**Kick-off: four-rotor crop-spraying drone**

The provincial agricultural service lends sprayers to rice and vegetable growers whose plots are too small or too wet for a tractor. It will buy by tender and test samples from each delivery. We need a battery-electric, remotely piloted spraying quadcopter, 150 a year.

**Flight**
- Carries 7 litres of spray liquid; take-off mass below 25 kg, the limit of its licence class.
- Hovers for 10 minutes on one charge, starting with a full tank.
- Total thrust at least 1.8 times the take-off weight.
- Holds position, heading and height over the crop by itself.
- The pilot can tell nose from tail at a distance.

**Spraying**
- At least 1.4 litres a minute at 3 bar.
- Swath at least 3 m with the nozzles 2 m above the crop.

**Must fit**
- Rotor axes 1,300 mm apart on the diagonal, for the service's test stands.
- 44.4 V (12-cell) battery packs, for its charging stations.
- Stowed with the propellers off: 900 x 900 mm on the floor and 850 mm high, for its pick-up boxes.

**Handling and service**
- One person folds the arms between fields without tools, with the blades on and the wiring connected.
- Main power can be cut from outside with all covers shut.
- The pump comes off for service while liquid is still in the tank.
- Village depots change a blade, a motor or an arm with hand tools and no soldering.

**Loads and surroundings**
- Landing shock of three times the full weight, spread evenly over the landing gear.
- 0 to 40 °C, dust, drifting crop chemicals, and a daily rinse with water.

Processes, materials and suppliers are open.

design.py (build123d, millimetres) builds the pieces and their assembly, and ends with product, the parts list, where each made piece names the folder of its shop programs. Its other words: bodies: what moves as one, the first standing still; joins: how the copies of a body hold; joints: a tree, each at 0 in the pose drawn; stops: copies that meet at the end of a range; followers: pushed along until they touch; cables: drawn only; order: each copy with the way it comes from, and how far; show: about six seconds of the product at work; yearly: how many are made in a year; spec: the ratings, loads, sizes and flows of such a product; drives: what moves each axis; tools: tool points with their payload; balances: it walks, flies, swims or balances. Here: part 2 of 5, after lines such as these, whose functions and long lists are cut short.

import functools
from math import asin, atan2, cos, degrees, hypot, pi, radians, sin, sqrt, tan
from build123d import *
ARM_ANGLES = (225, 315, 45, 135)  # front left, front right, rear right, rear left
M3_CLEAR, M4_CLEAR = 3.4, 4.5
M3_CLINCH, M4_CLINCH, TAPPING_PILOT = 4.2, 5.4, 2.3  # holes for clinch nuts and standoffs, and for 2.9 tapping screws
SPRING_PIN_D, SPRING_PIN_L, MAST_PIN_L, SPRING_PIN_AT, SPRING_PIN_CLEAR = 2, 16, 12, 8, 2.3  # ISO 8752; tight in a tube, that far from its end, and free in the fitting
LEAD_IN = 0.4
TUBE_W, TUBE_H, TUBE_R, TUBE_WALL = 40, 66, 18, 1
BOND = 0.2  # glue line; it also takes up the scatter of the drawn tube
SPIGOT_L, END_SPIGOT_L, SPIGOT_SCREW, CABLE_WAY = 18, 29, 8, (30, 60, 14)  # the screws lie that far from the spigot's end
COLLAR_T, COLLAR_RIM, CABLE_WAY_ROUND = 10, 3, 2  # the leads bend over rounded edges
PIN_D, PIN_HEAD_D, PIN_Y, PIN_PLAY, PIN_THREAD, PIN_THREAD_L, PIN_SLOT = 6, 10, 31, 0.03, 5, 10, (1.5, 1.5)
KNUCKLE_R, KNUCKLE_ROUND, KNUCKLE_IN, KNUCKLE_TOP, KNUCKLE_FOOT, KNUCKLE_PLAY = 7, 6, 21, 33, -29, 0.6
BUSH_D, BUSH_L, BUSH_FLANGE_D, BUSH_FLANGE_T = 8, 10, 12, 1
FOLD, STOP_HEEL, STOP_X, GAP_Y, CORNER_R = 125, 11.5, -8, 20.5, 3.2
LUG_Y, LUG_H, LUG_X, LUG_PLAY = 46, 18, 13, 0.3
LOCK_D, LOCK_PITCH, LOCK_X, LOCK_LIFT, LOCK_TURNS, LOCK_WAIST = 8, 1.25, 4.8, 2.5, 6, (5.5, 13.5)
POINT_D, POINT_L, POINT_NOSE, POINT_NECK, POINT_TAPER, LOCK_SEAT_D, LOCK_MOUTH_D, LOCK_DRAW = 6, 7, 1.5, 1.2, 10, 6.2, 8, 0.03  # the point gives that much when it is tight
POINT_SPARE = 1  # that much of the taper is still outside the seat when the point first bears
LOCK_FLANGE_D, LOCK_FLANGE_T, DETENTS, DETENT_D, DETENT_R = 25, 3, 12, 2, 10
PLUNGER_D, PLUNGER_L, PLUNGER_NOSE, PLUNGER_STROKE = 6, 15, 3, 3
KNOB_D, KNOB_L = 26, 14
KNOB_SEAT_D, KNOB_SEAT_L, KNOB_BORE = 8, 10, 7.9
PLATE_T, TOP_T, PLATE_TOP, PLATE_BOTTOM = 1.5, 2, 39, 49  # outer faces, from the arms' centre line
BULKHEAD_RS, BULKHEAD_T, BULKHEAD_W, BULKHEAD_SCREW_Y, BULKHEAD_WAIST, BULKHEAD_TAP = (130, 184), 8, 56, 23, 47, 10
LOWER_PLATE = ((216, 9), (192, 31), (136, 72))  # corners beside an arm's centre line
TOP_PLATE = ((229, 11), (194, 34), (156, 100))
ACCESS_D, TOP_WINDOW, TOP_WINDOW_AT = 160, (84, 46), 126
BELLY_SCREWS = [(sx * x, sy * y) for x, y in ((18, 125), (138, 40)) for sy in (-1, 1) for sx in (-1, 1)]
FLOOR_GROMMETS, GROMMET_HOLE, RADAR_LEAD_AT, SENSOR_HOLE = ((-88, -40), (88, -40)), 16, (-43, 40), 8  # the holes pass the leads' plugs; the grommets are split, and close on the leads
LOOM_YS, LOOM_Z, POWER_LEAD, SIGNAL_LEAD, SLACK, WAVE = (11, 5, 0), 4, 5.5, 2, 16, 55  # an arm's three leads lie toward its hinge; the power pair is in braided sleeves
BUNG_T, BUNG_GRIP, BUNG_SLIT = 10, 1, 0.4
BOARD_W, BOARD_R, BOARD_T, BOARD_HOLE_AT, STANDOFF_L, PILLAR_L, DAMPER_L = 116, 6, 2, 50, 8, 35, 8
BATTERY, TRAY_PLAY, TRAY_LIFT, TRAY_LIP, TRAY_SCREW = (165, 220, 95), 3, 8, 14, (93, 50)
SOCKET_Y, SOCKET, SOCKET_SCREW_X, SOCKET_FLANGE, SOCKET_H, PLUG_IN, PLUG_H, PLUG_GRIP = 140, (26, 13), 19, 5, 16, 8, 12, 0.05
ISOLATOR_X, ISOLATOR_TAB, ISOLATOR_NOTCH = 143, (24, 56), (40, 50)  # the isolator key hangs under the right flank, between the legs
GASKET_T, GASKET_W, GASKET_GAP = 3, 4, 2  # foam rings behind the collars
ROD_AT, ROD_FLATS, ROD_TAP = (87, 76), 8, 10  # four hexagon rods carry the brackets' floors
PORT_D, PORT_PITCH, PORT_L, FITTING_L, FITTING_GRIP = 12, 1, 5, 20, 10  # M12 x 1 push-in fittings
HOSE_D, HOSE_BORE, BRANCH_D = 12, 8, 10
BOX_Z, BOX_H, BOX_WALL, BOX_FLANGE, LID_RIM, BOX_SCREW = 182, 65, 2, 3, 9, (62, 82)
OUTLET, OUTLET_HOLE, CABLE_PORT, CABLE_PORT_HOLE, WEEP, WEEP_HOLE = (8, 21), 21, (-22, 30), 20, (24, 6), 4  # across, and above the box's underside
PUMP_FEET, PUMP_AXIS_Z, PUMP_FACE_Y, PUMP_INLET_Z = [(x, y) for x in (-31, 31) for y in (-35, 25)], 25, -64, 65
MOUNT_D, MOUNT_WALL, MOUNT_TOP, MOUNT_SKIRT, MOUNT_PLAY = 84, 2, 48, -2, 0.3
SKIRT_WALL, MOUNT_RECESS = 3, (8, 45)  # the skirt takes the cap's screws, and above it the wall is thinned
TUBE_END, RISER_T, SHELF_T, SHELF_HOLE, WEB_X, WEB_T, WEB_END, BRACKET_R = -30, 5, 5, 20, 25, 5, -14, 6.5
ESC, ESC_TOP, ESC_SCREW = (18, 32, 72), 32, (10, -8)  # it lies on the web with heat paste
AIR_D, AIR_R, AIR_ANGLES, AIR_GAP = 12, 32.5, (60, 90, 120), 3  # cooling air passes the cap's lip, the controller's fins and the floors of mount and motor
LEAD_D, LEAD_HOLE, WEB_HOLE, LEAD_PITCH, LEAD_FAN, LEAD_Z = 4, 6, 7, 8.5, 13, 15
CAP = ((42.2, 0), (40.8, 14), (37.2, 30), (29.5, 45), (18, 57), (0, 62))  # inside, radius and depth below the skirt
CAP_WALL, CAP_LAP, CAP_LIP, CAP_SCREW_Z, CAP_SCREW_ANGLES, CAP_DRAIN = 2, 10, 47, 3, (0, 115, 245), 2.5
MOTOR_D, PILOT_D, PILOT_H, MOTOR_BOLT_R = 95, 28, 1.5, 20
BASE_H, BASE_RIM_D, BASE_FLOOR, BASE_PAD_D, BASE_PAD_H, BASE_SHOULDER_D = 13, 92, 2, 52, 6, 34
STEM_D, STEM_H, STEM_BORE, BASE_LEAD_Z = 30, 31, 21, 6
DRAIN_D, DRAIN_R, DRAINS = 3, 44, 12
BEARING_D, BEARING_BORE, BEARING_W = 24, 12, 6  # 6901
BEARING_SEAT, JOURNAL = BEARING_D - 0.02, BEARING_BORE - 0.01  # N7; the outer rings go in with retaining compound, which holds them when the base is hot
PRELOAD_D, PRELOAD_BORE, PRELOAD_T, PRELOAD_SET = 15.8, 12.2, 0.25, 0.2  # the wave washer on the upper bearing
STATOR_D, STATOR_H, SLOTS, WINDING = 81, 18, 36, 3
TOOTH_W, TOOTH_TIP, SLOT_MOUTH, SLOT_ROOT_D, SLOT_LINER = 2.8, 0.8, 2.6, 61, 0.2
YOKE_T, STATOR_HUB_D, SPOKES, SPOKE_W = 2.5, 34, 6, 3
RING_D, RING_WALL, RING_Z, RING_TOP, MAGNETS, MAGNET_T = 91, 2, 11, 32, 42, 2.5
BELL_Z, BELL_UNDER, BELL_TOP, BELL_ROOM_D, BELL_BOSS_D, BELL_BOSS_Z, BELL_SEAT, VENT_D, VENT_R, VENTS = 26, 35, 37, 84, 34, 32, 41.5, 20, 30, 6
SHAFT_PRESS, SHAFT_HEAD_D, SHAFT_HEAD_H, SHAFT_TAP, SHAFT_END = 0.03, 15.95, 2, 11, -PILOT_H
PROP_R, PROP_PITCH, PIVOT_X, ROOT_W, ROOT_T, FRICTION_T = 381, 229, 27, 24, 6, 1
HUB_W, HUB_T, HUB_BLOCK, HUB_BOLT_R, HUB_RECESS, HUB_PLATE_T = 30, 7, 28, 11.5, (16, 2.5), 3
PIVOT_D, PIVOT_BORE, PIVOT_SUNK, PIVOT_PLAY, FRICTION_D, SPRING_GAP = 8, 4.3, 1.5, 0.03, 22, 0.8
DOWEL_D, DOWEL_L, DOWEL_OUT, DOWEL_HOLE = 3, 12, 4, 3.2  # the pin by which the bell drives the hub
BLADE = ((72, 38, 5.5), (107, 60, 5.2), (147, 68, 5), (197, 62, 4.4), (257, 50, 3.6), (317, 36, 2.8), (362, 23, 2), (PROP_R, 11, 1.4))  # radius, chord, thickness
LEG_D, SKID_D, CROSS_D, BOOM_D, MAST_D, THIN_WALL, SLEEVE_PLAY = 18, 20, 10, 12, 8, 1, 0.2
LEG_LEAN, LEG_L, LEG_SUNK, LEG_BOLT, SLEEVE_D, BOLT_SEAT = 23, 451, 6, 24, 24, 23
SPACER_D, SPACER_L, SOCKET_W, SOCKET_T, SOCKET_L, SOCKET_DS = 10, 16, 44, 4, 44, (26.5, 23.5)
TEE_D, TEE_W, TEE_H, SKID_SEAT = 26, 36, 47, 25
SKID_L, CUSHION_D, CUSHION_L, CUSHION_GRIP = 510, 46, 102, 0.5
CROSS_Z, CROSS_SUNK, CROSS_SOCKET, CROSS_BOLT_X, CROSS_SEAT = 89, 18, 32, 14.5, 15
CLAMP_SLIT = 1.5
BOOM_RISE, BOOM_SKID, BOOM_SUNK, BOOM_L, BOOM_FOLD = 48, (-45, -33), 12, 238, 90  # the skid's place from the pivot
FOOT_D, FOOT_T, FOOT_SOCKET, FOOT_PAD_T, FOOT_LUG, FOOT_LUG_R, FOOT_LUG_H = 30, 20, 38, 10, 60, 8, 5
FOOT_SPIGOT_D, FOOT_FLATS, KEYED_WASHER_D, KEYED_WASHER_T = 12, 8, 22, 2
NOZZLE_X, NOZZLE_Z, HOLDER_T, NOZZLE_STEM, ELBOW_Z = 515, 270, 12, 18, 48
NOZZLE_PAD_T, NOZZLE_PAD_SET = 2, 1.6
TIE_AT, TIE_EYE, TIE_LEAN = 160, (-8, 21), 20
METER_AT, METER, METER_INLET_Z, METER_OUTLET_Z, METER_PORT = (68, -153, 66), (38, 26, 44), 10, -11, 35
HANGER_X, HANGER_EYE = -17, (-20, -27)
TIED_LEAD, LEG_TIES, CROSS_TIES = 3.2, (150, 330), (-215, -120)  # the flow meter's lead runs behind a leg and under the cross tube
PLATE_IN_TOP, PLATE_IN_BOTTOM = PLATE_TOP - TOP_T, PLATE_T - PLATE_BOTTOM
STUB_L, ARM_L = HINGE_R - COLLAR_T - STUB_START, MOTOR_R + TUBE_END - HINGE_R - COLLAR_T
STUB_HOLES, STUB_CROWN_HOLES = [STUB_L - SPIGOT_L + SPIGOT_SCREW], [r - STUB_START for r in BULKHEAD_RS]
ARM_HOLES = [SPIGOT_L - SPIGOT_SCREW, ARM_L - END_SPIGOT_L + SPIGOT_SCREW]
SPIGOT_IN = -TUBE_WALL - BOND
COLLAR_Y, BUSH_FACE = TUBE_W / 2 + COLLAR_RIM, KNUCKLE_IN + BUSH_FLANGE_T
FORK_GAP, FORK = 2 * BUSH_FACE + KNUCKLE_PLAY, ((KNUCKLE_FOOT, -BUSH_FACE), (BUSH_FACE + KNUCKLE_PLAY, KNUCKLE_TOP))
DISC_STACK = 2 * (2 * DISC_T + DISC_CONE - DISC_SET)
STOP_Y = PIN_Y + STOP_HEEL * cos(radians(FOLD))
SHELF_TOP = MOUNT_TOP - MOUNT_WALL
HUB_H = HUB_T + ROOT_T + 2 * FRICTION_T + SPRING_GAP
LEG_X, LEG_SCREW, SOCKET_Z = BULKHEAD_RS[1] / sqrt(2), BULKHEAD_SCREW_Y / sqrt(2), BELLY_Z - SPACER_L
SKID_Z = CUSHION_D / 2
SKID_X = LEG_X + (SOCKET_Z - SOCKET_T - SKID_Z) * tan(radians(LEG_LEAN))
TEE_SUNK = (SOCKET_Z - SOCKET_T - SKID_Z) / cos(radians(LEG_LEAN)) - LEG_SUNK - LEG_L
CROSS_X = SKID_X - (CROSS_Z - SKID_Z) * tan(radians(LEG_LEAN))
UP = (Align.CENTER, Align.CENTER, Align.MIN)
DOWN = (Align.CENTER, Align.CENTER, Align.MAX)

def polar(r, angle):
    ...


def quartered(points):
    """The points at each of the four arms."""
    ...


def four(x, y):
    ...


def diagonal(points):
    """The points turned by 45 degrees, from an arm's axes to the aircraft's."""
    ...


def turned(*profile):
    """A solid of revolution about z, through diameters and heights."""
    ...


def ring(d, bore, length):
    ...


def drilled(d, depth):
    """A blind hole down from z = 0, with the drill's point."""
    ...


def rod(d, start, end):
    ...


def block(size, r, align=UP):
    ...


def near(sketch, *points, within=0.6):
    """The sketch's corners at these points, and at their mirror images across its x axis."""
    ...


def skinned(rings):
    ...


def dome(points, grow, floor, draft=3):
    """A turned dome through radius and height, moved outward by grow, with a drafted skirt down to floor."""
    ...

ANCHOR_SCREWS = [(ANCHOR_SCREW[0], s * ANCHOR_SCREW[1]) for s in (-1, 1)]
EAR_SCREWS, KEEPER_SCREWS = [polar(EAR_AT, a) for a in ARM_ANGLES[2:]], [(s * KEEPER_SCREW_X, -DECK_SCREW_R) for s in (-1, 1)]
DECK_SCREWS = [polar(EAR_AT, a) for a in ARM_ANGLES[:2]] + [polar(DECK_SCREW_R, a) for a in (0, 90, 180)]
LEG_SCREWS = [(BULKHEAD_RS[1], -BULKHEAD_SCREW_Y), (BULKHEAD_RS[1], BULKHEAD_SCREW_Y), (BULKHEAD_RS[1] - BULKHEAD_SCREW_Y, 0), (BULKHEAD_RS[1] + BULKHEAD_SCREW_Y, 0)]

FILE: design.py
HOSE_LOOP = ((-3, -122, 194), (-17, -143, 168), (-22, -161, 134), (-11, -172, 95), (18, -176, 73), (56, -176, 69), (96, -174, 74),
             (120, -169, 101), (103, -163, 134), (60, -158, 146), (17, -155, 135), (-4, -153, 107), (5, -153, 83))


def make_pressure_hose():
    """From the pump, once round, to the flow meter; drawn where it hangs."""
    start = Vector(OUTLET[0], PUMP_FACE_Y - FITTING_L + FITTING_GRIP, BOX_Z + OUTLET[1])
    end = Vector(METER_AT) + (FITTING_GRIP - METER_PORT, 0, METER_INLET_Z)
    leaves, enters = Plane(start, z_dir=(0, -1, 0)), Plane(end, z_dir=(-1, 0, 0))
    free = [mouth.offset(FITTING_GRIP + 1) for mouth in (leaves, enters)]
    with BuildPart() as part:
        with BuildLine():
            Spline(free[0].origin, *HOSE_LOOP, free[1].origin, tangents=(leaves.z_dir, -enters.z_dir), tangent_scalars=(1, 1))
        with BuildSketch(free[0]):
            Circle(HOSE_D / 2)
            Circle(HOSE_BORE / 2, mode=Mode.SUBTRACT)
        sweep()
        for face in part.faces().filter_by(GeomType.PLANE):
            extrude(face, FITTING_GRIP + 1)
    return part.part


def make_flow_meter():
    """A turbine meter whose outlet is a tee."""
    inlet, outlet, reach = METER_INLET_Z, METER_OUTLET_Z, METER_PORT
    with BuildPart() as part:
        add(block(METER, 4, Align.CENTER))
        add([rod(17, (-reach, 0, inlet), (0, 0, inlet)), rod(15, (-reach, 0, outlet), (reach, 0, outlet))])
        add([rod(HOSE_D, (-reach, 0, inlet), (FITTING_GRIP - reach, 0, inlet)), rod(HOSE_BORE, (-reach, 0, inlet), (0, 0, inlet)),
             rod(16, (0, 0, inlet + 6), (0, 0, outlet - 5)), rod(6.5, (-reach, 0, outlet), (reach, 0, outlet)),
             *(rod(BRANCH_D, (s * reach, 0, outlet), (s * (reach - FITTING_GRIP), 0, outlet)) for s in (-1, 1)),
             *(rod(3, (s * 13, METER[1] / 2, 0), (s * 13, METER[1] / 2 - 6, 0)) for s in (-1, 1))], mode=Mode.SUBTRACT)
    return part.part


METER_BACK = METER_AT[1] + METER[1] / 2 + LEG_X


def make_meter_clip():
    """On the front cross tube, which runs along its x."""
    drop = METER_AT[2] - CROSS_Z
    with BuildPart() as part:
        with BuildSketch(Plane.YZ):
            Circle(CROSS_D / 2 + 2.5)
            with Locations((METER_BACK, 4)):
                Rectangle(3, 10 - drop, align=(Align.MIN, Align.MAX))
                Rectangle(6, 8, align=(Align.MIN, Align.MAX))
            Circle((CROSS_D + SLEEVE_PLAY) / 2, mode=Mode.SUBTRACT)
        extrude(amount=METER[0] / 2, both=True)
        add([rod(M3_CLEAR, (s * 13, METER_BACK, drop), (s * 13, METER_BACK + 3, drop)) for s in (-1, 1)], mode=Mode.SUBTRACT)
    return part.part


def hose_eye(tube, eye, width, lean=0):
    """A ring on a tube along x, with an eye for a branch hose beside it."""
    eye_place = Pos(0, *eye) * Rot(0, 90 - lean, 0)
    with BuildPart() as part:
        Cylinder(tube / 2 + 2.5, width, rotation=(0, 90, 0))
        add(rod(7, (0, 0, 0), (0, *eye)))
        with Locations(eye_place):
            Cylinder(BRANCH_D / 2 + 3, width)
            Cylinder(BRANCH_D / 2 + 1, 2 * width, mode=Mode.SUBTRACT)
        Cylinder((tube + SLEEVE_PLAY) / 2, 2 * width, rotation=(0, 90, 0), mode=Mode.SUBTRACT)
    return part.part


def make_hose_hanger():
    return hose_eye(CROSS_D, HANGER_EYE, 18)


def make_boom_hose_clip():
    return hose_eye(BOOM_D, TIE_EYE, 8, TIE_LEAN)


# ======== Centre frame
def star(corners):
    half = [(x, -y) for x, y in corners[::-1]] + list(corners)
    with BuildSketch() as sketch:
        Polygon(*diagonal([p for k in range(4) for p in quartered(half)[k::4]]), align=None)
        fillet(sketch.vertices(), 10)
    return sketch.sketch


BULKHEAD_SCREWS = [(r, s * BULKHEAD_SCREW_Y) for r in BULKHEAD_RS for s in (-1, 1)]
BOARD_HOLES = quartered([(BOARD_HOLE_AT, BOARD_HOLE_AT)])
TRAY_SCREWS = four(*TRAY_SCREW)
SOCKET_SCREWS, ISOLATOR_SCREWS = [(s * SOCKET_SCREW_X, SOCKET_Y) for s in (-1, 1)], [(ISOLATOR_X, s * SOCKET_SCREW_X) for s in (-1, 1)]
SOCKET_CUTOUT = [v + 0.6 for v in SOCKET]
LEG_NUTS = diagonal(quartered(LEG_SCREWS[2:]))
TOP_NUTS = DECK_SCREWS + KEEPER_SCREWS


def plate(outline, holes, windows=(), t=PLATE_T):
    with BuildPart() as part:
        with BuildSketch():
            add(outline)
            for d, places in holes:
                with Locations(*places):
                    Circle(d / 2, mode=Mode.SUBTRACT)
            for size, r, place in windows:
                with Locations(place):
                    RectangleRounded(*size, r, mode=Mode.SUBTRACT)
        extrude(amount=t)
    return part.part


def make_lower_plate():
    with BuildSketch() as outline:
        add(star(LOWER_PLATE))
        with Locations((ISOLATOR_X, 0)):
            RectangleRounded(*ISOLATOR_TAB, 5)
    return plate(outline.sketch, [(M4_CLEAR, diagonal(quartered(BULKHEAD_SCREWS)) + four(*ROD_AT)), (M4_CLINCH, LEG_NUTS), (M3_CLINCH, BELLY_SCREWS + diagonal(BOARD_HOLES)),
                                  (M3_CLEAR, ISOLATOR_SCREWS), (GROMMET_HOLE, FLOOR_GROMMETS)], [(SOCKET_CUTOUT[::-1], 0.5, Pos(ISOLATOR_X, 0))])


def make_top_plate():
    windows = [(TOP_WINDOW, 14, Rot(0, 0, a) * Pos(0, TOP_WINDOW_AT)) for a in (90, 180, 270)]
    return plate(star(TOP_PLATE), [(M4_CLEAR, diagonal(quartered(BULKHEAD_SCREWS))), (M4_CLINCH, TRAY_SCREWS + EAR_SCREWS), (M3_CLINCH, TOP_NUTS),
                                   (M3_CLEAR, ANCHOR_SCREWS + SOCKET_SCREWS), (ACCESS_D, [(0, 0)])], [*windows, (SOCKET_CUTOUT, 0.5, Pos(0, SOCKET_Y))], TOP_T)


def oval(grow):
    """The arm tube's section, moved outward."""
    with BuildSketch() as sketch:
        RectangleRounded(TUBE_W + 2 * grow, TUBE_H + 2 * grow, TUBE_R + grow)
    return sketch.sketch


def cable_way():
    with BuildSketch() as sketch:
        RectangleRounded(*CABLE_WAY)
    return sketch.sketch


def across(sketch, x=0):
    """A sketch stood across an arm at x."""
    return Plane.YZ.offset(x) * sketch


def bulkhead_outline():
    with BuildSketch() as sketch:
        with Locations((0, PLATE_IN_BOTTOM)):
            Rectangle(BULKHEAD_W, PLATE_IN_TOP - PLATE_IN_BOTTOM, align=(Align.CENTER, Align.MIN))
            RectangleRounded(28, 18, 6, mode=Mode.SUBTRACT)
        with Locations((0, -5)), GridLocations(BULKHEAD_WAIST + 20, 0, 2, 1):
            RectangleRounded(20, 50, 6, mode=Mode.SUBTRACT)
    return sketch.sketch


def tapped_hole(d, depth):
    """A blind thread down from z = 0, with the drilled hole that runs on below it."""
    core = d - {3: 0.5, 4: 0.7, 5: 0.8}[d]
    floor = depth + 2.5 * (d - core)
    return turned((0, 0), (d, 0), (d, -depth), (core, -depth), (core, -floor), (0, -floor - 0.3 * core))


def make_bulkhead():
    """Glued on the stub tube. A set screw stands in the tube's crown as well, where thrust presses the wall and sway leaves it alone."""
    with BuildPart() as part:
        with BuildSketch(Plane.YZ):
            add(bulkhead_outline())
            add(oval(BOND), mode=Mode.SUBTRACT)
        extrude(amount=BULKHEAD_T / 2, both=True)
        chamfer(part.faces().sort_by(Axis.X)[-1].inner_wires()[0].edges(), 2 * LEAD_IN)
        for y in (-BULKHEAD_SCREW_Y, BULKHEAD_SCREW_Y):
            with Locations(Pos(0, y, PLATE_IN_TOP), Pos(0, y, PLATE_IN_BOTTOM) * Rot(180, 0, 0)):
                add(tapped_hole(4, BULKHEAD_TAP), mode=Mode.SUBTRACT)
        Cylinder(1.5, PLATE_IN_TOP, align=UP, mode=Mode.SUBTRACT)
    return part.part


def oval_tube(length, screws, crown=()):
    with BuildPart() as part:
        with BuildSketch(Plane.YZ):
            add(oval(0))
            add(oval(-TUBE_WALL), mode=Mode.SUBTRACT)
        extrude(amount=length)
        with Locations(*[(x, 0, 0) for x in screws]):
            Cylinder(M3_CLEAR / 2, 2 * TUBE_W, rotation=(90, 0, 0), mode=Mode.SUBTRACT)
        for x in crown:
            with Locations((x, 0, 0)):
                Cylinder(M3_CLEAR / 2, TUBE_H, align=UP, mode=Mode.SUBTRACT)
    return part.part


def make_stub_tube():
    return oval_tube(STUB_L, STUB_HOLES, STUB_CROWN_HOLES)


def make_arm_tube():
    return oval_tube(ARM_L, ARM_HOLES)


def make_stub_bung():
    """Slit to go over the leads. It shuts the stub's inner end, so that spray from the folding joint stays out of the body."""
    plus, minus, signal = LOOM_YS
    with BuildPart() as part:
        with BuildSketch():
            add(oval(BUNG_GRIP - TUBE_WALL))
            with Locations((0, LOOM_Z + SLACK)):
                with Locations(((plus + minus) / 2, 0)):
                    SlotCenterToCenter(plus - minus, POWER_LEAD, mode=Mode.SUBTRACT)
                    Rectangle(TUBE_W, BUNG_SLIT, align=(Align.MAX, Align.CENTER), mode=Mode.SUBTRACT)
                with Locations((signal, 0)):
                    Circle(SIGNAL_LEAD / 2, mode=Mode.SUBTRACT)
        extrude(amount=BUNG_T)
    return part.part


def make_collar_gasket():
    """Squeezed between the root collar and the ends of both shells."""
    with BuildPart() as part:
        with BuildSketch():
            add(oval(GASKET_W))
            add(oval(0), mode=Mode.SUBTRACT)
        extrude(amount=GASKET_T)
    return part.part


# ======== Folding joint; its origin is where the two collars meet
def spigot(x, way, length=SPIGOT_L):
    """Goes into a tube from the shoulder at x, and takes an M3 screw on each side."""
    with BuildPart() as part:
        extrude(across(oval(SPIGOT_IN), x), length, dir=(way, 0, 0))
        chamfer(part.edges().group_by(Axis.X)[-1 if way > 0 else 0], LEAD_IN)
        with Locations((x + way * (length - SPIGOT_SCREW), 0, 0)):
            Cylinder(1.5, TUBE_W, rotation=(90, 0, 0), mode=Mode.SUBTRACT)
    return part.part


def knuckle(way, z0, z1):
    """The rounded part of a knuckle that stands beyond its collar's face."""
    with BuildPart() as part:
        with Locations((0, PIN_Y, z0)):
            Box(KNUCKLE_R, 2 * KNUCKLE_R, z1 - z0, align=(Align.MIN if way > 0 else Align.MAX, Align.CENTER, Align.MIN))
        fillet(part.edges().filter_by(Axis.Z).group_by(Axis.X)[-1 if way > 0 else 0], KNUCKLE_ROUND)
    return part.part


def rim_at(z):
    """How far out the collar's rounded corner lies at that height."""
    return TUBE_W / 2 - TUBE_R + sqrt((TUBE_R + COLLAR_RIM) ** 2 - (z - TUBE_H / 2 + TUBE_R) ** 2)


def root_outline():
    with BuildSketch() as sketch:
        add(oval(COLLAR_RIM))
        with Locations((0, KNUCKLE_FOOT)):
            Rectangle(PIN_Y + KNUCKLE_R, KNUCKLE_TOP - KNUCKLE_FOOT, align=Align.MIN)
        Rectangle(LUG_Y, LUG_H, align=(Align.MAX, Align.CENTER))
        fillet(near(sketch, *((rim_at(z), z) for z in (KNUCKLE_TOP, -KNUCKLE_FOOT)), (-COLLAR_Y, LUG_H / 2), (-LUG_Y, LUG_H / 2)), CORNER_R)
        with Locations((STOP_Y, KNUCKLE_PLAY / 2)):
            Rectangle(20, FORK_GAP, align=(Align.MIN, Align.CENTER), mode=Mode.SUBTRACT)
            with GridLocations(0, FORK_GAP - 2 * CORNER_R, 1, 2):
                Circle(CORNER_R, mode=Mode.SUBTRACT)
    return sketch.sketch


def root_gap():
    """The room between the root's knuckles. The folded arm's heel stops on the edge of the web behind it."""
    with BuildSketch() as sketch:
        with Locations((GAP_Y, KNUCKLE_PLAY / 2)):
            RectangleRounded(24, FORK_GAP, CORNER_R, align=(Align.MIN, Align.CENTER))
    return sketch.sketch


def lock_lug():
    with BuildSketch() as sketch:
        with Locations((-LUG_Y, 0)):
            Rectangle(LUG_Y - COLLAR_Y - LUG_PLAY, LUG_H, align=(Align.MIN, Align.CENTER))
        fillet(sketch.vertices().group_by(Axis.X)[0], CORNER_R)
    return sketch.sketch


def cable_way_mouth(part):
    """The edges of the cable way on a collar's face."""
    face = max((f for f in part.faces().filter_by(Plane.YZ) if abs(f.center().X) < 0.01), key=lambda f: f.area)
    return face.inner_wires()[0].edges()


LOCK_AT = Pos(LOCK_X, -LUG_Y - LOCK_LIFT, 0) * Rot(90, 0, 0)  # under the screw's flange; z looks outward
PLUNGER_AT = LOCK_AT * Pos(-DETENT_R, 0, -LOCK_LIFT)
LOCK_PIN_AT = Pos((LOCK_AT * Pos((LOCK_WAIST[0] + SPRING_PIN_D) / 2 + 0.15, 0, LOCK_TURNS * LOCK_PITCH - LOCK_WAIST[1] + SPRING_PIN_D / 2)).position)
LOCK_SEAT = Pos(LOCK_X - POINT_D / 2 + POINT_SPARE * tan(radians(POINT_TAPER)) + LOCK_DRAW, -COLLAR_Y, 0) * Rot(0, 0, -POINT_TAPER) * Pos(LOCK_SEAT_D / 2, 0, 0) * Rot(90, 0, 0)


def make_root_collar():
    with BuildPart() as part:
        extrude(across(root_outline()), COLLAR_T, dir=(-1, 0, 0))
        extrude(across(root_gap()), -STOP_X, dir=(-1, 0, 0), mode=Mode.SUBTRACT)
        extrude(across(lock_lug()), LUG_X, dir=(1, 0, 0))
        add([*(knuckle(1, *span) for span in FORK), spigot(-COLLAR_T, -1)])
        extrude(across(cable_way()), 50, both=True, mode=Mode.SUBTRACT)
        fillet(cable_way_mouth(part), CABLE_WAY_ROUND)
        with Locations((0, PIN_Y, KNUCKLE_TOP)):
            Hole(PIN_D / 2)
            CounterSinkHole(PIN_HEAD_D / 2, PIN_HEAD_D / 2 + LEAD_IN, KNUCKLE_TOP - BUSH_FACE, 90)
        add(rod(LOCK_D, (LOCK_X, -LUG_Y, 0), (LOCK_X, -COLLAR_Y - LUG_PLAY, 0)), mode=Mode.SUBTRACT)
        add(PLUNGER_AT * drilled(PLUNGER_D, PLUNGER_L), mode=Mode.SUBTRACT)
        with Locations(LOCK_PIN_AT):
            Cylinder(SPRING_PIN_D / 2, LUG_H, mode=Mode.SUBTRACT)
    return part.part


def arm_collar_outline():
    with BuildSketch() as sketch:
        add(oval(COLLAR_RIM))
        Rectangle(PIN_Y + STOP_HEEL, 2 * KNUCKLE_IN, align=(Align.MIN, Align.CENTER))
        fillet(near(sketch, (rim_at(KNUCKLE_IN), KNUCKLE_IN)), CORNER_R)
    return sketch.sketch


def make_arm_collar():
    """The lock's seat is drilled aslant, so that the screw's tapered point bears along its whole side."""
    with BuildPart() as part:
        extrude(across(arm_collar_outline()), COLLAR_T, dir=(1, 0, 0))
        add([knuckle(-1, -KNUCKLE_IN, KNUCKLE_IN), spigot(COLLAR_T, 1)])
        extrude(across(cable_way()), 50, both=True, mode=Mode.SUBTRACT)
        fillet(cable_way_mouth(part), CABLE_WAY_ROUND)
        with Locations(Pos(0, PIN_Y, KNUCKLE_IN), Pos(0, PIN_Y, -KNUCKLE_IN) * Rot(180, 0, 0)):
            CounterSinkHole(BUSH_D / 2, BUSH_D / 2 + LEAD_IN / 2, KNUCKLE_IN, 90)
        with Locations(LOCK_SEAT):
            CounterSinkHole(LOCK_SEAT_D / 2, LOCK_MOUTH_D / 2, COLLAR_Y, 90)
    return part.part


def make_hinge_bush():
    return turned((PIN_D, -BUSH_L + BUSH_FLANGE_T), (BUSH_D, -BUSH_L + BUSH_FLANGE_T), (BUSH_D, 0), (BUSH_FLANGE_D, 0), (BUSH_FLANGE_D, BUSH_FLANGE_T), (PIN_D, BUSH_FLANGE_T))


PIN_SHANK, PIN_HEAD, PIN_TOP = PIN_D - PIN_PLAY, PIN_HEAD_D - PIN_PLAY, KNUCKLE_TOP + 2
PIN_NECK = KNUCKLE_FOOT - DISC_STACK + 0.6
PIN_END = PIN_NECK - PIN_THREAD_L
PIN_TAIL = ((PIN_THREAD - 1.2, PIN_END), (PIN_THREAD, PIN_END + 0.6), (PIN_THREAD, PIN_NECK))


def make_hinge_pin():
    """Its head slides in the upper knuckle. Disc springs under the lower one draw it down on the bushes, and their friction, 1.6 N m, keeps the arm where it is put."""
    with BuildPart() as part:
        add(turned((0, PIN_END), *PIN_TAIL, (PIN_SHANK, PIN_NECK + (PIN_SHANK - PIN_THREAD) / 2), (PIN_SHANK, BUSH_FACE), (PIN_HEAD, BUSH_FACE),
                   (PIN_HEAD, PIN_TOP - LEAD_IN), (PIN_HEAD - 2 * LEAD_IN, PIN_TOP), (0, PIN_TOP)))
        with Locations((0, 0, PIN_TOP)):
            Box(PIN_HEAD_D, *PIN_SLOT, align=DOWN, mode=Mode.SUBTRACT)
    return part.part


LOCK_FACE, LOCK_TOP = COLLAR_Y + POINT_SPARE - LUG_Y - LOCK_LIFT, LOCK_FLANGE_T + KNOB_SEAT_L
POINT_END = POINT_D - 2 * (POINT_L - POINT_NOSE) * tan(radians(POINT_TAPER))
LOCK_TIP, LOCK_START = LOCK_FACE - POINT_L, LOCK_FACE + POINT_NECK + (LOCK_D - POINT_D) / 2
LOCK_POINT = ((POINT_END - 2 * POINT_NOSE, LOCK_TIP), (POINT_END, LOCK_TIP + POINT_NOSE), (POINT_D, LOCK_FACE), (POINT_D, LOCK_FACE + POINT_NECK), (LOCK_D, LOCK_START))
KNOB_SEAT = ((KNOB_SEAT_D - 1, LOCK_TOP), (KNOB_SEAT_D, LOCK_TOP - 0.5), (KNOB_SEAT_D, LOCK_FLANGE_T))
KNOB_RIM = ((KNOB_D - 3, 0), (KNOB_D, 1.5), (KNOB_D, KNOB_L - 1.5), (KNOB_D - 3, KNOB_L))


def make_lock_screw():
    """Its point wedges the joint shut, and is too slender to be pushed back; spare taper and neck let it go deeper, for play and wear. As it goes tight
    a spring plunger clicks into the holes of its flange and keeps it from turning; a cross pin beside its waist keeps it in the lug."""
    waist, length = LOCK_WAIST
    with BuildPart() as part:
        add(turned((0, LOCK_TIP), *LOCK_POINT, (LOCK_D, -length), (waist, -length), (waist, 0), (LOCK_FLANGE_D, 0), (LOCK_FLANGE_D, LOCK_FLANGE_T), *KNOB_SEAT[::-1], (0, LOCK_TOP)))
        with PolarLocations(DETENT_R, DETENTS):
            Cylinder(DETENT_D / 2, LOCK_FLANGE_T, align=UP, mode=Mode.SUBTRACT)
    return part.part


def make_lock_knob():
    """Pressed on the screw's knurled end."""
    return turned((KNOB_BORE, 0), *KNOB_RIM, (0, KNOB_L), (0, KNOB_SEAT_L + 0.3 * KNOB_BORE), (KNOB_BORE, KNOB_SEAT_L))


PLUNGER_OUT = LOCK_LIFT + (PLUNGER_NOSE - sqrt(PLUNGER_NOSE ** 2 - DETENT_D ** 2)) / 2


def make_lock_plunger():
    bore = PLUNGER_NOSE + 0.1
    return turned((0, -PLUNGER_L), (PLUNGER_D, -PLUNGER_L), (PLUNGER_D, 0), (bore, 0), (bore, 3 - PLUNGER_L), (0, 3 - PLUNGER_L))


def make_plunger_nose():
    """Its origin is its tip."""
    with BuildPart() as part:
        with Locations((0, 0, -PLUNGER_NOSE / 2)):
            Sphere(PLUNGER_NOSE / 2)
            Cylinder(PLUNGER_NOSE / 2, PLUNGER_L - 3 - PLUNGER_NOSE / 2, align=DOWN)
    return part.part


# ======== Motor mount; its origin is where the motor's axis crosses the arm's
MOTOR_BOLTS = [polar(MOTOR_BOLT_R, a) for a in ARM_ANGLES]
AIR_HOLES = [polar(AIR_R, s * a) for s in (-1, 1) for a in AIR_ANGLES]
LEADS, LEAD_ANGLES = (-LEAD_PITCH, 0, LEAD_PITCH), (-LEAD_FAN, 0, LEAD_FAN)


def bracket_side():
    """Riser, shelf and the web that carries the speed controller."""
    inner, under = TUBE_END + RISER_T, SHELF_TOP - SHELF_T
    with BuildSketch(Plane.XZ) as sketch:
        Polygon((TUBE_END, -TUBE_H / 2), (inner, -TUBE_H / 2), (inner, under), (WEB_X, under), (WEB_X, WEB_END), (WEB_X + WEB_T, WEB_END),
                (WEB_X + WEB_T, SHELF_TOP), (TUBE_END, SHELF_TOP), align=None)
        fillet([v for v in sketch.vertices() if abs(v.Y - under) < 0.01], BRACKET_R)
    return sketch.sketch


def bracket_end():
    with BuildSketch() as sketch:
        add(oval(0))
        Rectangle(TUBE_W, SHELF_TOP, align=(Align.CENTER, Align.MIN))
    return sketch.sketch


def make_motor_bracket():
    with BuildPart() as part:
        extrude(bracket_side(), TUBE_W / 2, both=True)
        extrude(across(bracket_end()), 50, both=True, mode=Mode.INTERSECT)
        add(spigot(TUBE_END, -1, END_SPIGOT_L))
        extrude(across(cable_way()), END_SPIGOT_L - TUBE_END, dir=(-1, 0, 0), mode=Mode.SUBTRACT)
        with Locations((0, 0, SHELF_TOP)):
            Cylinder(SHELF_HOLE / 2, 20, mode=Mode.SUBTRACT)
            with Locations(*MOTOR_BOLTS):
                Cylinder(M4_CLEAR / 2, 20, mode=Mode.SUBTRACT)
        for d, y, z in [*((WEB_HOLE, y, LEAD_Z) for y in LEADS), *((M3_CLEAR, s * ESC_SCREW[0], ESC_SCREW[1]) for s in (-1, 1))]:
            add(rod(d, (WEB_X, y, z), (WEB_X + WEB_T, y, z)), mode=Mode.SUBTRACT)
    return part.part


def mount_notch():
    with BuildSketch() as sketch:
        add(oval(MOUNT_PLAY))
    return sketch.sketch


MOUNT_BORE, SKIRT_BORE = MOUNT_D - 2 * MOUNT_WALL, MOUNT_D - 2 * SKIRT_WALL


def make_motor_mount():
    low, high = MOUNT_RECESS
    with BuildPart() as part:
        add(turned((SKIRT_BORE, MOUNT_SKIRT), (MOUNT_D - 2 * LEAD_IN, MOUNT_SKIRT), (MOUNT_D, MOUNT_SKIRT + LEAD_IN), (MOUNT_D, MOUNT_TOP - 1), (MOUNT_D - 2, MOUNT_TOP),
                   (PILOT_D, MOUNT_TOP), (PILOT_D, SHELF_TOP), (SKIRT_BORE, SHELF_TOP), (SKIRT_BORE, high), (MOUNT_BORE, high), (MOUNT_BORE, low), (SKIRT_BORE, low)))
        extrude(across(mount_notch()), MOUNT_D, dir=(-1, 0, 0), mode=Mode.SUBTRACT)
        for d, places in ((M4_CLEAR, MOTOR_BOLTS), (AIR_D, AIR_HOLES)):
            with Locations((0, 0, MOUNT_TOP)), Locations(*places):
                Cylinder(d / 2, 10, mode=Mode.SUBTRACT)
        add([rod(LEAD_HOLE, (*polar(WEB_X, a), LEAD_Z), (*polar(MOUNT_D, a), LEAD_Z)) for a in LEAD_ANGLES], mode=Mode.SUBTRACT)
        add([rod(3, (0, 0, CAP_SCREW_Z), (*polar(MOUNT_D, a), CAP_SCREW_Z)) for a in CAP_SCREW_ANGLES], mode=Mode.SUBTRACT)
    return part.part


def make_speed_controller():
    with BuildPart() as part:
        with Locations((WEB_X, 0, ESC_TOP)):
            add(block(ESC, 2, (Align.MAX, Align.CENTER, Align.MAX)))
        with Locations((WEB_X - ESC[0], 0, ESC_TOP - ESC[2] / 2 - 10)), GridLocations(0, 5, 1, 5):
            Box(6, 2.5, ESC[2] - 28, mode=Mode.SUBTRACT)
        add([rod(3, (WEB_X, s * ESC_SCREW[0], ESC_SCREW[1]), (WEB_X - 6, s * ESC_SCREW[0], ESC_SCREW[1])) for s in (-1, 1)], mode=Mode.SUBTRACT)
    return part.part


def cap_trough(grow):
    """The lip that wraps the arm's underside; the cap's z runs from the mount's skirt to its own tip."""
    half, deep, lean = TUBE_W / 2 + 0.3 + grow, TUBE_H / 2 + MOUNT_SKIRT + AIR_GAP + grow, tan(radians(1.2))
    with BuildPart() as part:
        with BuildSketch(Plane.YZ.offset(-15)) as section:
            wide = half + (deep + CAP_LAP + 4 - TUBE_R) * lean
            Polygon((-wide, -CAP_LAP - 4), (wide, -CAP_LAP - 4), (half - TUBE_R * lean, deep), (TUBE_R * lean - half, deep), align=None)
            fillet(section.vertices().group_by(Axis.Y)[-1], TUBE_R + grow)
        extrude(amount=CAP_LIP, dir=(-1, 0, 0))
        split(bisect_by=Plane(Pos(-CAP_LIP, 0, 0) * Rot(0, 93.5, 0)))
    return part.part


@functools.cache
def cap_body(grow):
    """The room in the cap; grown by the wall it is the outside."""
    with BuildPart() as part:
        add(dome(CAP, grow, -CAP_LAP - 4, 1), rotation=(0, 0, 60))
        add(cap_trough(grow))
    return part.part


def cap_blank():
    with BuildPart() as part:
        add(cap_body(CAP_WALL))
        split(bisect_by=Plane.XY.offset(-CAP_LAP))
        add(cap_body(0), mode=Mode.SUBTRACT)
    return part.part


def make_cap():
    z = MOUNT_SKIRT - CAP_SCREW_Z
    with BuildPart() as part:
        add(cap_blank())
        add([rod(M3_CLEAR, (0, 0, z), (*polar(MOUNT_D, a), z)) for a in CAP_SCREW_ANGLES], mode=Mode.SUBTRACT)
        Cylinder(CAP_DRAIN / 2, 2 * CAP[-1][1], align=UP, mode=Mode.SUBTRACT)
    return part.part


# ======== Motor and propeller; their origin is the middle of the motor's seat
BEARING_ZS = (-PILOT_H, STEM_H - BEARING_W)

HUB_BOLTS, DOWEL_AT = [polar(HUB_BOLT_R, a) for a in ARM_ANGLES], (0, HUB_BOLT_R)
DRAIN_HOLES = [polar(DRAIN_R, 360 * (k + 0.5) / DRAINS) for k in range(DRAINS)]
PILOT_FIT, STEM_FIT, RING_SEAT = PILOT_D - 0.1, STEM_D - 0.05, RING_D + 0.05


def make_motor_base():
    low, high = BEARING_ZS[0] + BEARING_W, BEARING_ZS[1]
    with BuildPart() as part:
        add(turned((BEARING_SEAT + 2 * LEAD_IN, -PILOT_H), (PILOT_FIT - 2 * LEAD_IN, -PILOT_H), (PILOT_FIT, LEAD_IN - PILOT_H), (PILOT_FIT, 0), (MOTOR_D - 2, 0), (MOTOR_D, 1), (MOTOR_D, BASE_H),
                   (BASE_RIM_D, BASE_H), (BASE_RIM_D, BASE_FLOOR), (BASE_PAD_D, BASE_FLOOR), (BASE_PAD_D, BASE_PAD_H), (BASE_SHOULDER_D, BASE_PAD_H), (BASE_SHOULDER_D, BASE_H),
                   (STEM_FIT, BASE_H), (STEM_FIT, STEM_H - LEAD_IN), (STEM_FIT - 2 * LEAD_IN, STEM_H), (BEARING_SEAT + 2 * LEAD_IN, STEM_H), (BEARING_SEAT, STEM_H - LEAD_IN), (BEARING_SEAT, high),
                   (STEM_BORE, high), (STEM_BORE, low), (BEARING_SEAT, low), (BEARING_SEAT, LEAD_IN - PILOT_H)))
        with Locations(*MOTOR_BOLTS):
            Cylinder(2, BASE_PAD_H, align=UP, mode=Mode.SUBTRACT)
        for d, places in ((DRAIN_D, DRAIN_HOLES), (AIR_D, AIR_HOLES)):
            with Locations(*places):
                Cylinder(d / 2, BASE_FLOOR, align=UP, mode=Mode.SUBTRACT)
        add([rod(LEAD_HOLE, (*polar(BASE_PAD_D / 2 + 5, a), BASE_LEAD_Z), (*polar(MOTOR_D, a), BASE_LEAD_Z)) for a in LEAD_ANGLES], mode=Mode.SUBTRACT)
    return part.part


def make_bearing_spring():
    """Three waves between the upper inner ring and the bell; they load both bearings the way that the thrust does."""
    rise = BELL_BOSS_Z - STEM_H + PRELOAD_SET - PRELOAD_T
    rims = [Edge.make_spline([Vector(*polar(d / 2, a), rise * (1 - cos(radians(3 * a))) / 2) for a in range(0, 360, 15)], periodic=True) for d in (PRELOAD_BORE, PRELOAD_D)]
    return Solid.extrude(Face.make_surface_from_curves(*rims), (0, 0, PRELOAD_T))


SLOT_TOP_D = STATOR_D - 2 * TOOTH_TIP


def sectors(outer_d, inner_d, count, rib):
    """What evenly spaced radial ribs leave open of a ring."""
    with BuildSketch() as sketch:
        Circle(outer_d / 2)
        Circle(inner_d / 2, mode=Mode.SUBTRACT)
        with PolarLocations(outer_d / 2, count, 180 / count):
            Rectangle(outer_d - inner_d + rib, rib, mode=Mode.SUBTRACT)
    return sketch.sketch


def make_stator():
    """A stack of insulated 0.35 mm sheets: parallel teeth with tips on a thin yoke, and spokes between which the cooling air rises."""
    slots, windows = sectors(SLOT_TOP_D, SLOT_ROOT_D, SLOTS, TOOTH_W), sectors(SLOT_ROOT_D - 2 * YOKE_T, STATOR_HUB_D, SPOKES, SPOKE_W)
    with BuildPart() as part:
        with BuildSketch(Plane.XY.offset(BASE_H)):
            Circle(STATOR_D / 2)
            add([slots, windows], mode=Mode.SUBTRACT)
            with PolarLocations(STATOR_D / 2, SLOTS):
                Rectangle(4 * TOOTH_TIP, SLOT_MOUTH, mode=Mode.SUBTRACT)
            Circle(STEM_D / 2, mode=Mode.SUBTRACT)
        extrude(amount=STATOR_H)
    return part.part


def make_windings():
    """The coils' ends over the stator's teeth, and their sides, two in each lined slot."""
    sides = sectors(SLOT_TOP_D - 2 * SLOT_LINER, SLOT_ROOT_D + 2 * SLOT_LINER, SLOTS, TOOTH_W + 2 * SLOT_LINER)
    with BuildPart() as part:
        for z in (BASE_H - WINDING, BASE_H + STATOR_H):
            with BuildSketch(Plane.XY.offset(z)):
                Circle(SLOT_TOP_D / 2)
                Circle(SLOT_ROOT_D / 2, mode=Mode.SUBTRACT)
            extrude(amount=WINDING)
        extrude(Pos(0, 0, BASE_H) * sides, STATOR_H)
    return part.part


def make_magnet_ring():
    inner = RING_D / 2 - RING_WALL
    with BuildPart() as part:
        with Locations((0, 0, RING_Z)):
            add(ring(RING_D, 2 * inner, RING_TOP - RING_Z))
        with Locations((0, 0, BASE_H)), PolarLocations(inner - MAGNET_T, MAGNETS):
            Box(MAGNET_T + 0.5, 5, STATOR_H, align=(Align.MIN, Align.CENTER, Align.MIN))
    return part.part


def make_motor_bell():
    with BuildPart() as part:
        add(turned((RING_SEAT + 2 * LEAD_IN, BELL_Z), (MOTOR_D, BELL_Z), (MOTOR_D, BELL_TOP - 1.5), (MOTOR_D - 3, BELL_TOP), (BELL_BOSS_D, BELL_TOP), (BELL_BOSS_D, BELL_SEAT),
                   (BEARING_BORE + 2 * LEAD_IN, BELL_SEAT), (BEARING_BORE, BELL_SEAT - LEAD_IN), (BEARING_BORE, BELL_BOSS_Z), (BELL_BOSS_D, BELL_BOSS_Z), (BELL_BOSS_D, BELL_UNDER),
                   (BELL_ROOM_D, BELL_UNDER), (BELL_ROOM_D, RING_TOP), (RING_SEAT, RING_TOP), (RING_SEAT, BELL_Z + LEAD_IN)))
        with Locations((0, 0, BELL_SEAT)):
            with PolarLocations(VENT_R, VENTS):
                Hole(VENT_D / 2)
            with Locations(*HUB_BOLTS):
                Hole(2)
            with Locations(DOWEL_AT):
                Hole(DOWEL_D / 2)
    return part.part


SHAFT_TOP = BELL_SEAT + SHAFT_HEAD_H


def make_motor_shaft():
    """Its head takes the thrust from the bell and centres the propeller's hub. The washer that hands the thrust to the lower bearing is screwed solid on its other end."""
    d, tight = JOURNAL, BEARING_BORE + SHAFT_PRESS
    with BuildPart() as part:
        add(turned((0, SHAFT_END), (d - 2 * LEAD_IN, SHAFT_END), (d, SHAFT_END + LEAD_IN), (d, STEM_H + 0.2), (tight, BELL_BOSS_Z - 0.2), (tight, BELL_SEAT), (SHAFT_HEAD_D, BELL_SEAT),
                   (SHAFT_HEAD_D, SHAFT_TOP - LEAD_IN), (SHAFT_HEAD_D - 2 * LEAD_IN, SHAFT_TOP), (0, SHAFT_TOP)))
        with Locations(Pos(0, 0, SHAFT_END) * Rot(180, 0, 0)):
            add(tapped_hole(5, SHAFT_TAP), mode=Mode.SUBTRACT)
    return part.part


def hub_outline():
    with BuildSketch() as sketch:
        SlotCenterToCenter(2 * PIVOT_X, HUB_W)
    return sketch.sketch


def make_propeller_hub():
    """Its origin is on its underside. The block's corners stop the folded blades."""
    with BuildPart() as part:
        extrude(hub_outline(), HUB_T)
        Box(HUB_BLOCK, HUB_W, HUB_H, align=UP)
        Cylinder(HUB_RECESS[0] / 2, HUB_RECESS[1], align=UP, mode=Mode.SUBTRACT)
        with Locations(*HUB_BOLTS):
            Cylinder(M4_CLEAR / 2, HUB_H, align=UP, mode=Mode.SUBTRACT)
        add(Pos(DOWEL_AT) * Rot(180, 0, 0) * drilled(DOWEL_HOLE, DOWEL_OUT + 1), mode=Mode.SUBTRACT)
        with GridLocations(2 * PIVOT_X, 0, 2, 1):
            Cylinder(2, HUB_T, align=UP, mode=Mode.SUBTRACT)
        with Locations((0, 0, HUB_T)), GridLocations(2 * PIVOT_X, 0, 2, 1):
            Cylinder(PIVOT_D / 2, PIVOT_SUNK, align=DOWN, mode=Mode.SUBTRACT)
    return part.part


def make_hub_plate(pivot=PIVOT_D):
    with BuildPart() as part:
        with BuildSketch():
            add(hub_outline())
            with Locations(*HUB_BOLTS):
                Circle(M4_CLEAR / 2, mode=Mode.SUBTRACT)
            with GridLocations(2 * PIVOT_X, 0, 2, 1):
                Circle(pivot / 2, mode=Mode.SUBTRACT)
        extrude(amount=HUB_PLATE_T)
    return part.part


PIVOT_L, PIVOT_FIT = HUB_H + HUB_PLATE_T - HUB_T + PIVOT_SUNK, PIVOT_D - PIVOT_PLAY
PIVOT_OUTSIDE = ((PIVOT_FIT - 0.6, 0), (PIVOT_FIT, 0.3), (PIVOT_FIT, PIVOT_L - 0.3), (PIVOT_FIT - 0.6, PIVOT_L))


def make_blade_pivot():
    """Takes the blade's pull in double shear. Its screw clamps it solid, and a wave washer on it gives the blade's friction."""
    return turned((PIVOT_BORE, 0), *PIVOT_OUTSIDE, (PIVOT_BORE, PIVOT_L))


def blade(hand):
    """From its pivot along x. With hand 1 the leading edge lies toward +y."""
    def aerofoil(x, chord, thick, angle, lead, camber):
        points = []
        for t in (k * pi / 8 for k in range(16)):
            u = (1 - cos(t)) / 2
            y, z = chord * (lead - u), thick / 2 * sin(t) * (1 + 10 * camber * cos(t)) + 4 * camber * chord * u * (1 - u)
            points.append(Vector(x, hand * (y * cos(angle) - z * sin(angle)), y * sin(angle) + z * cos(angle) - 30 * camber))
        return points

    sections = [aerofoil(x, ROOT_W - 2, ROOT_T - 1, 0, 0.5, 0) for x in (15, 24)]
    sections += [aerofoil(r - PIVOT_X, chord, thick, min(atan2(PROP_PITCH, 2 * pi * r), radians(20)), 0.38, 0.04) for r, chord, thick in BLADE]
    with BuildPart() as part:
        with BuildSketch():
            Circle(ROOT_W / 2)
            Rectangle(20, ROOT_W, align=(Align.MIN, Align.CENTER))
            Circle(PIVOT_D / 2 + 0.05, mode=Mode.SUBTRACT)
        extrude(amount=ROOT_T / 2, both=True)
        add(skinned(sections))
    return part.part


# ======== Landing gear; drawn for the right side, and turned round for the left
LEG_LINE = Rot(0, 180 - LEG_LEAN, 0)  # z runs down the leg


def bolt_seats(place, seat=BOLT_SEAT):
    """The room over the flats for the head and the nut of a bolt along the place's x."""
    return [place * Rot(0, 90 * s, 0) * turned((0, seat / 2), (9, seat / 2), (19, seat / 2 + 50), (0, seat / 2 + 50)) for s in (-1, 1)]


def bolt_hole(place):
    return rod(M3_CLEAR, (place * Pos(-BOLT_SEAT, 0, 0)).position, (place * Pos(BOLT_SEAT, 0, 0)).position)


def drafted_bore(tube, length):
    """A tube's seat as it is moulded, a little small; it is drilled parallel afterwards."""
    d = tube - SLEEVE_PLAY
    return turned((0, 0), (d - 2 * length * tan(radians(0.55)), 0), (d, length), (0, length))


def cross_hole(d, place):
    """Along the place's y."""
    return rod(d, (place * Pos(0, -12, 0)).position, (place * Pos(0, 12, 0)).position)


LEG_SEAT_D, SKID_SEAT_D = LEG_D + SLEEVE_PLAY / 2, SKID_D + SLEEVE_PLAY / 2
SOCKET_LEG = Pos(0, 0, -SOCKET_T) * LEG_LINE
SOCKET_BOLT = SOCKET_LEG * Pos(0, 0, LEG_SUNK + LEG_BOLT)


def socket_blank():
    """It leaves its mould along the leg, so the plate's inner edge leans too."""
    with BuildPart() as part:
        with Locations(SOCKET_LEG * Pos(0, 0, -8)):
            Cone(SOCKET_DS[0] / 2, SOCKET_DS[1] / 2, SOCKET_L + 8, align=UP)
        split(bisect_by=Plane.XY.offset(-SOCKET_T), keep=Keep.BOTTOM)
        lean = SOCKET_T * tan(radians(LEG_LEAN + 2))
        with BuildSketch(Plane.XY.shift_origin((-lean / 2, 0, 0))):
            RectangleRounded(SOCKET_W + lean, SOCKET_W, 5)
        with BuildSketch(Plane.XY.offset(-SOCKET_T)):
            RectangleRounded(SOCKET_W, SOCKET_W - 0.1, 5)
        loft()
        with Locations(SOCKET_LEG * Pos(0, 0, LEG_SUNK)):
            add(drafted_bore(LEG_D, SOCKET_L - LEG_SUNK), mode=Mode.SUBTRACT)
            Cone(LEG_D / 2 - 2, LEG_D / 2 - 1.5, 20, align=DOWN, mode=Mode.SUBTRACT)
        add(bolt_seats(SOCKET_BOLT), mode=Mode.SUBTRACT)
    return part.part


def make_leg_socket():
    with BuildPart() as part:
        add(socket_blank())
        with Locations(*four(LEG_SCREW, LEG_SCREW)):
            Cylinder(M4_CLEAR / 2, SOCKET_T, align=DOWN, mode=Mode.SUBTRACT)
        add([bolt_hole(SOCKET_BOLT), SOCKET_LEG * Pos(0, 0, SOCKET_L) * drilled(LEG_SEAT_D, SOCKET_L - LEG_SUNK)], mode=Mode.SUBTRACT)
    return part.part


def thin_tube(d, length, wall=THIN_WALL):
    return ring(d, d - 2 * wall, length)


def pinned_tube(d, length, wall=THIN_WALL):
    """Drilled across at both ends, the same way, which sets its two fittings in line."""
    with BuildPart() as part:
        add(thin_tube(d, length, wall))
        add([cross_hole(SPRING_PIN_D, Pos(0, 0, z)) for z in (SPRING_PIN_AT, length - SPRING_PIN_AT)], mode=Mode.SUBTRACT)
    return part.part


def make_leg():
    with BuildPart() as part:
        add(thin_tube(LEG_D, LEG_L))
        add([bolt_hole(Pos(0, 0, z)) for z in (LEG_BOLT, LEG_L - LEG_BOLT)], mode=Mode.SUBTRACT)
    return part.part


TEE_BORES = ((Rot(-90, 0, 0), SKID_D, TEE_W / 2), (Rot(90, 0, 0), SKID_D, TEE_W / 2), (Location(), LEG_D, TEE_H))


def tee_body():
    bolt = Pos(0, 0, TEE_SUNK + LEG_BOLT)
    with BuildPart() as part:
        Cylinder(TEE_D / 2, TEE_W, rotation=(90, 0, 0))
        Cylinder(SLEEVE_D / 2, TEE_H, align=UP, rotation=(0, 0, 90))
        add([bolt_hole(bolt), *bolt_seats(bolt), bolt_hole(Location()), *bolt_seats(Location(), SKID_SEAT)], mode=Mode.SUBTRACT)
    return part.part


def make_skid_tee():
    """The skid runs along its y; the leg comes down its z and stands on the skid."""
    with BuildPart() as part:
        add(tee_body())
        Cylinder(SKID_SEAT_D / 2, TEE_W, rotation=(90, 0, 0), mode=Mode.SUBTRACT)
        Cylinder(LEG_SEAT_D / 2, TEE_H, align=UP, mode=Mode.SUBTRACT)
    return part.part


CROSS_L = round(2 * (CROSS_X - CROSS_SUNK) - 1)
CROSS_BOLT, CROSS_PIN = Pos(-CROSS_BOLT_X, 0, 0), Pos(CROSS_L / 2 - SPRING_PIN_AT - CROSS_X, 0, 0)


def make_cross_clamp():
    """Slit from the leg to its mouth. Its bolt draws the ring tight on the leg and the jaws on the cross tube, which a pin holds as well."""
    with BuildPart() as part:
        with Locations(LEG_LINE):
            Cylinder(SLEEVE_D / 2 - 0.5, 24)
        add(rod(CROSS_SEAT - 0.5, (0, 0, 0), (-CROSS_SOCKET, 0, 0)))
        with Locations(CROSS_BOLT):
            Cylinder(4, CROSS_SEAT, rotation=(90, 0, 0))
        with Locations(LEG_LINE):
            Cylinder(LEG_SEAT_D / 2, 40, mode=Mode.SUBTRACT)
        add([rod(CROSS_D + SLEEVE_PLAY, (-CROSS_SUNK, 0, 0), (-CROSS_SOCKET, 0, 0)), cross_hole(M3_CLEAR, CROSS_BOLT), cross_hole(SPRING_PIN_CLEAR, CROSS_PIN)], mode=Mode.SUBTRACT)
        Box(CROSS_SOCKET, CLAMP_SLIT, 40, align=(Align.MAX, Align.CENTER, Align.CENTER), mode=Mode.SUBTRACT)
    return part.part


def make_cross_tube():
    return pinned_tube(CROSS_D, CROSS_L)


SKID_HOLES = [SKID_L / 2 + y for y in (-LEG_X, 0, LEG_X)]


def make_skid():
    """Its holes place both tees and the boom's bracket."""
    with BuildPart() as part:
        add(thin_tube(SKID_D, SKID_L))
        add([bolt_hole(Pos(0, 0, z)) for z in SKID_HOLES], mode=Mode.SUBTRACT)
    return part.part


def make_skid_cushion():
    return ring(CUSHION_D, SKID_D - CUSHION_GRIP, CUSHION_L)


def make_skid_plug():
    with BuildPart() as part:
        Cylinder(SKID_D / 2 + 2, 10, align=UP)
        fillet(part.edges().sort_by(Axis.Z)[-1], 8.5)
        Cylinder(SKID_D / 2 - THIN_WALL - 0.5, 15, align=DOWN)
        with Locations(*[(0, 0, -z) for z in (4, 8, 12)]):
            Cylinder(SKID_D / 2 - THIN_WALL + 0.25, 1.5)
    return part.part


def cable_tie(tube):
    """Round a tube, and a lead that lies along its -y side."""
    def loop(grow):
        r, q, lead = tube / 2 + grow, TIED_LEAD / 2 + grow, (tube + TIED_LEAD) / 2
        angle = -degrees(asin((r - q) / lead))
        (x0, y0), (x1, y1) = polar(r, angle), polar(q, angle)
        with BuildSketch() as sketch:
            with BuildLine():
                ThreePointArc((x0, y0), (0, r), (-x0, y0))
                Line((-x0, y0), (-x1, y1 - lead))
                ThreePointArc((-x1, y1 - lead), (0, -lead - q), (x1, y1 - lead))
                Line((x1, y1 - lead), (x0, y0))
            make_face()
        return sketch.sketch

    with BuildPart() as part:
        extrude(loop(1), 1.8, both=True)
        with Locations((tube / 2 + 2.4, 0, 0)):
            Box(4, 5, 5)
        extrude(loop(0), 3, both=True, mode=Mode.SUBTRACT)
    return part.part


# ======== Spray boom; its origin is its pivot, x runs up the boom and z along the pivot bolt
BOOM_PLACE = Pos(SKID_X, 0, SKID_Z) * Rot(0, -BOOM_RISE, 0) * Pos(-BOOM_SKID[0], 0, -BOOM_SKID[1])
BOOM_TIP = BOOM_PLACE * Pos(BOOM_SUNK + BOOM_L, 0, 0)


def sector(r0, r1, a0, a1, z, height):
    with BuildPart() as part:
        with BuildSketch(Plane.XZ.rotated((0, 0, a0))):
            with Locations((r0, z)):
                Rectangle(r1 - r0, height, align=(Align.MIN, Align.MIN))
        revolve(axis=Axis.Z, revolution_arc=a1 - a0)
    return part.part


def make_boom_bracket():
    (x, z), top = BOOM_SKID, -FOOT_T / 2
    with BuildPart() as part:
        with Locations((0, 0, top)):
            Cylinder(FOOT_D / 2 + 2, FOOT_PAD_T, align=DOWN)
        with BuildSketch(Plane.XZ):
            Polygon((-6, top), (-28, top), (x - 7, z + 9), (x + 10, z - 6), (-16, top - FOOT_PAD_T), (-6, top - FOOT_PAD_T), align=None)
        extrude(amount=12, both=True)
        add(sector(FOOT_LUG_R, FOOT_D / 2, 180, 180 + FOOT_LUG, top, FOOT_LUG_H))  # the stop at both ends of the fold
        with Locations((x, 0, z)):
            Cylinder(TEE_D / 2, TEE_W + 8, rotation=(90, 0, 0))
            Cylinder((SKID_D + SLEEVE_PLAY) / 2, 2 * TEE_W, rotation=(90, 0, 0), mode=Mode.SUBTRACT)
        bolt = Pos(x, 0, z) * Rot(0, BOOM_RISE - LEG_LEAN, 0)
        add([bolt_hole(bolt), *bolt_seats(bolt, SKID_SEAT)], mode=Mode.SUBTRACT)
        Cylinder(FOOT_SPIGOT_D / 2 + SLEEVE_PLAY, 60, mode=Mode.SUBTRACT)
    return part.part


def foot_flats(grow=0):
    with BuildSketch() as sketch:
        Circle(FOOT_SPIGOT_D / 2 + grow)
        Rectangle(FOOT_D, FOOT_FLATS + 2 * grow, mode=Mode.INTERSECT)
    return sketch.sketch


def make_keyed_washer():
    """It turns with the boom's foot and carries the wing nut round with it, so that folding doesn't undo the nut."""
    with BuildPart() as part:
        with BuildSketch():
            Circle(KEYED_WASHER_D / 2)
            add(foot_flats(SLEEVE_PLAY / 2), mode=Mode.SUBTRACT)
        extrude(amount=KEYED_WASHER_T)
    return part.part


def make_boom_foot():
    with BuildPart() as part:
        Cylinder(FOOT_D / 2, FOOT_T)
        Cylinder(FOOT_SPIGOT_D / 2, FOOT_T / 2 + FOOT_PAD_T - 1, align=DOWN)
        extrude(foot_flats(), 0.5 - FOOT_T / 2 - FOOT_PAD_T - KEYED_WASHER_T)
        add(rod(FOOT_T - 1, (0, 0, 0), (FOOT_SOCKET, 0, 0)))
        add([rod(BOOM_D + SLEEVE_PLAY, (BOOM_SUNK, 0, 0), (FOOT_SOCKET, 0, 0)), sector(FOOT_LUG_R - 0.6, FOOT_D, 180 - BOOM_FOLD, 180 + FOOT_LUG, -FOOT_T / 2, FOOT_LUG_H + 0.6)], mode=Mode.SUBTRACT)
        Cylinder(2.65, 60, mode=Mode.SUBTRACT)
        add(cross_hole(SPRING_PIN_CLEAR, Pos(BOOM_SUNK + SPRING_PIN_AT, 0, 0)), mode=Mode.SUBTRACT)
        with BuildSketch(Plane.XY.offset(FOOT_T / 2)):
            RegularPolygon(4.1, 6, major_radius=False)
        extrude(amount=-3.5, mode=Mode.SUBTRACT)
    return part.part


def make_boom():
    return pinned_tube(BOOM_D, BOOM_L)


def make_nozzle_holder():
    """Its origin is on the nozzle's axis, at its underside."""
    tip = Pos(-NOZZLE_X, 0, -NOZZLE_Z) * BOOM_TIP * Rot(0, 90, 0)
    with BuildPart() as part:
        with BuildSketch():
            Circle(NOZZLE_STEM / 2 + 5)
            Rectangle(3 - tip.position.X, BOOM_D + 6, align=(Align.MAX, Align.CENTER))
        extrude(amount=HOLDER_T)
        with Locations(tip * Pos(0, 0, -22)):
            Cylinder(BOOM_D / 2 + 2.5, 36, align=UP)
        with Locations(tip):
            Cylinder((BOOM_D + SLEEVE_PLAY) / 2, 30, align=DOWN, mode=Mode.SUBTRACT)
        add(cross_hole(SPRING_PIN_CLEAR, tip * Pos(0, 0, -SPRING_PIN_AT)), mode=Mode.SUBTRACT)
        Cylinder((NOZZLE_STEM + SLEEVE_PLAY) / 2, HOLDER_T, align=UP, mode=Mode.SUBTRACT)
    return part.part


def make_nozzle_body():
    """With an anti-drip diaphragm valve under the cap on its side."""
    with BuildPart() as part:
        add(turned((0, -38), (16, -38), (16, -24), (26, -21), (26, -NOZZLE_PAD_SET), (NOZZLE_STEM, -NOZZLE_PAD_SET), (NOZZLE_STEM, HOLDER_T), (0, HOLDER_T)))
        add([rod(17, (0, 0, -12), (0, -18, -12)), rod(22, (0, -16, -12), (0, -28, -12))])
        add([rod(5, (0, 0, -38), (0, 0, HOLDER_T)), rod(PORT_D, (0, 0, HOLDER_T - PORT_L - 2), (0, 0, HOLDER_T))], mode=Mode.SUBTRACT)
    return part.part


def make_nozzle_cap():
    with BuildPart() as part:
        add(turned((10.2, -46), (25, -46), (29, -42), (29, -32), (24, -27), (16, -27), (16, -40), (10.2, -40)))
        with Locations((0, 0, -38)), GridLocations(32, 0, 2, 1):
            add(block((8, 6, 14), 1.5, Align.CENTER))
    return part.part
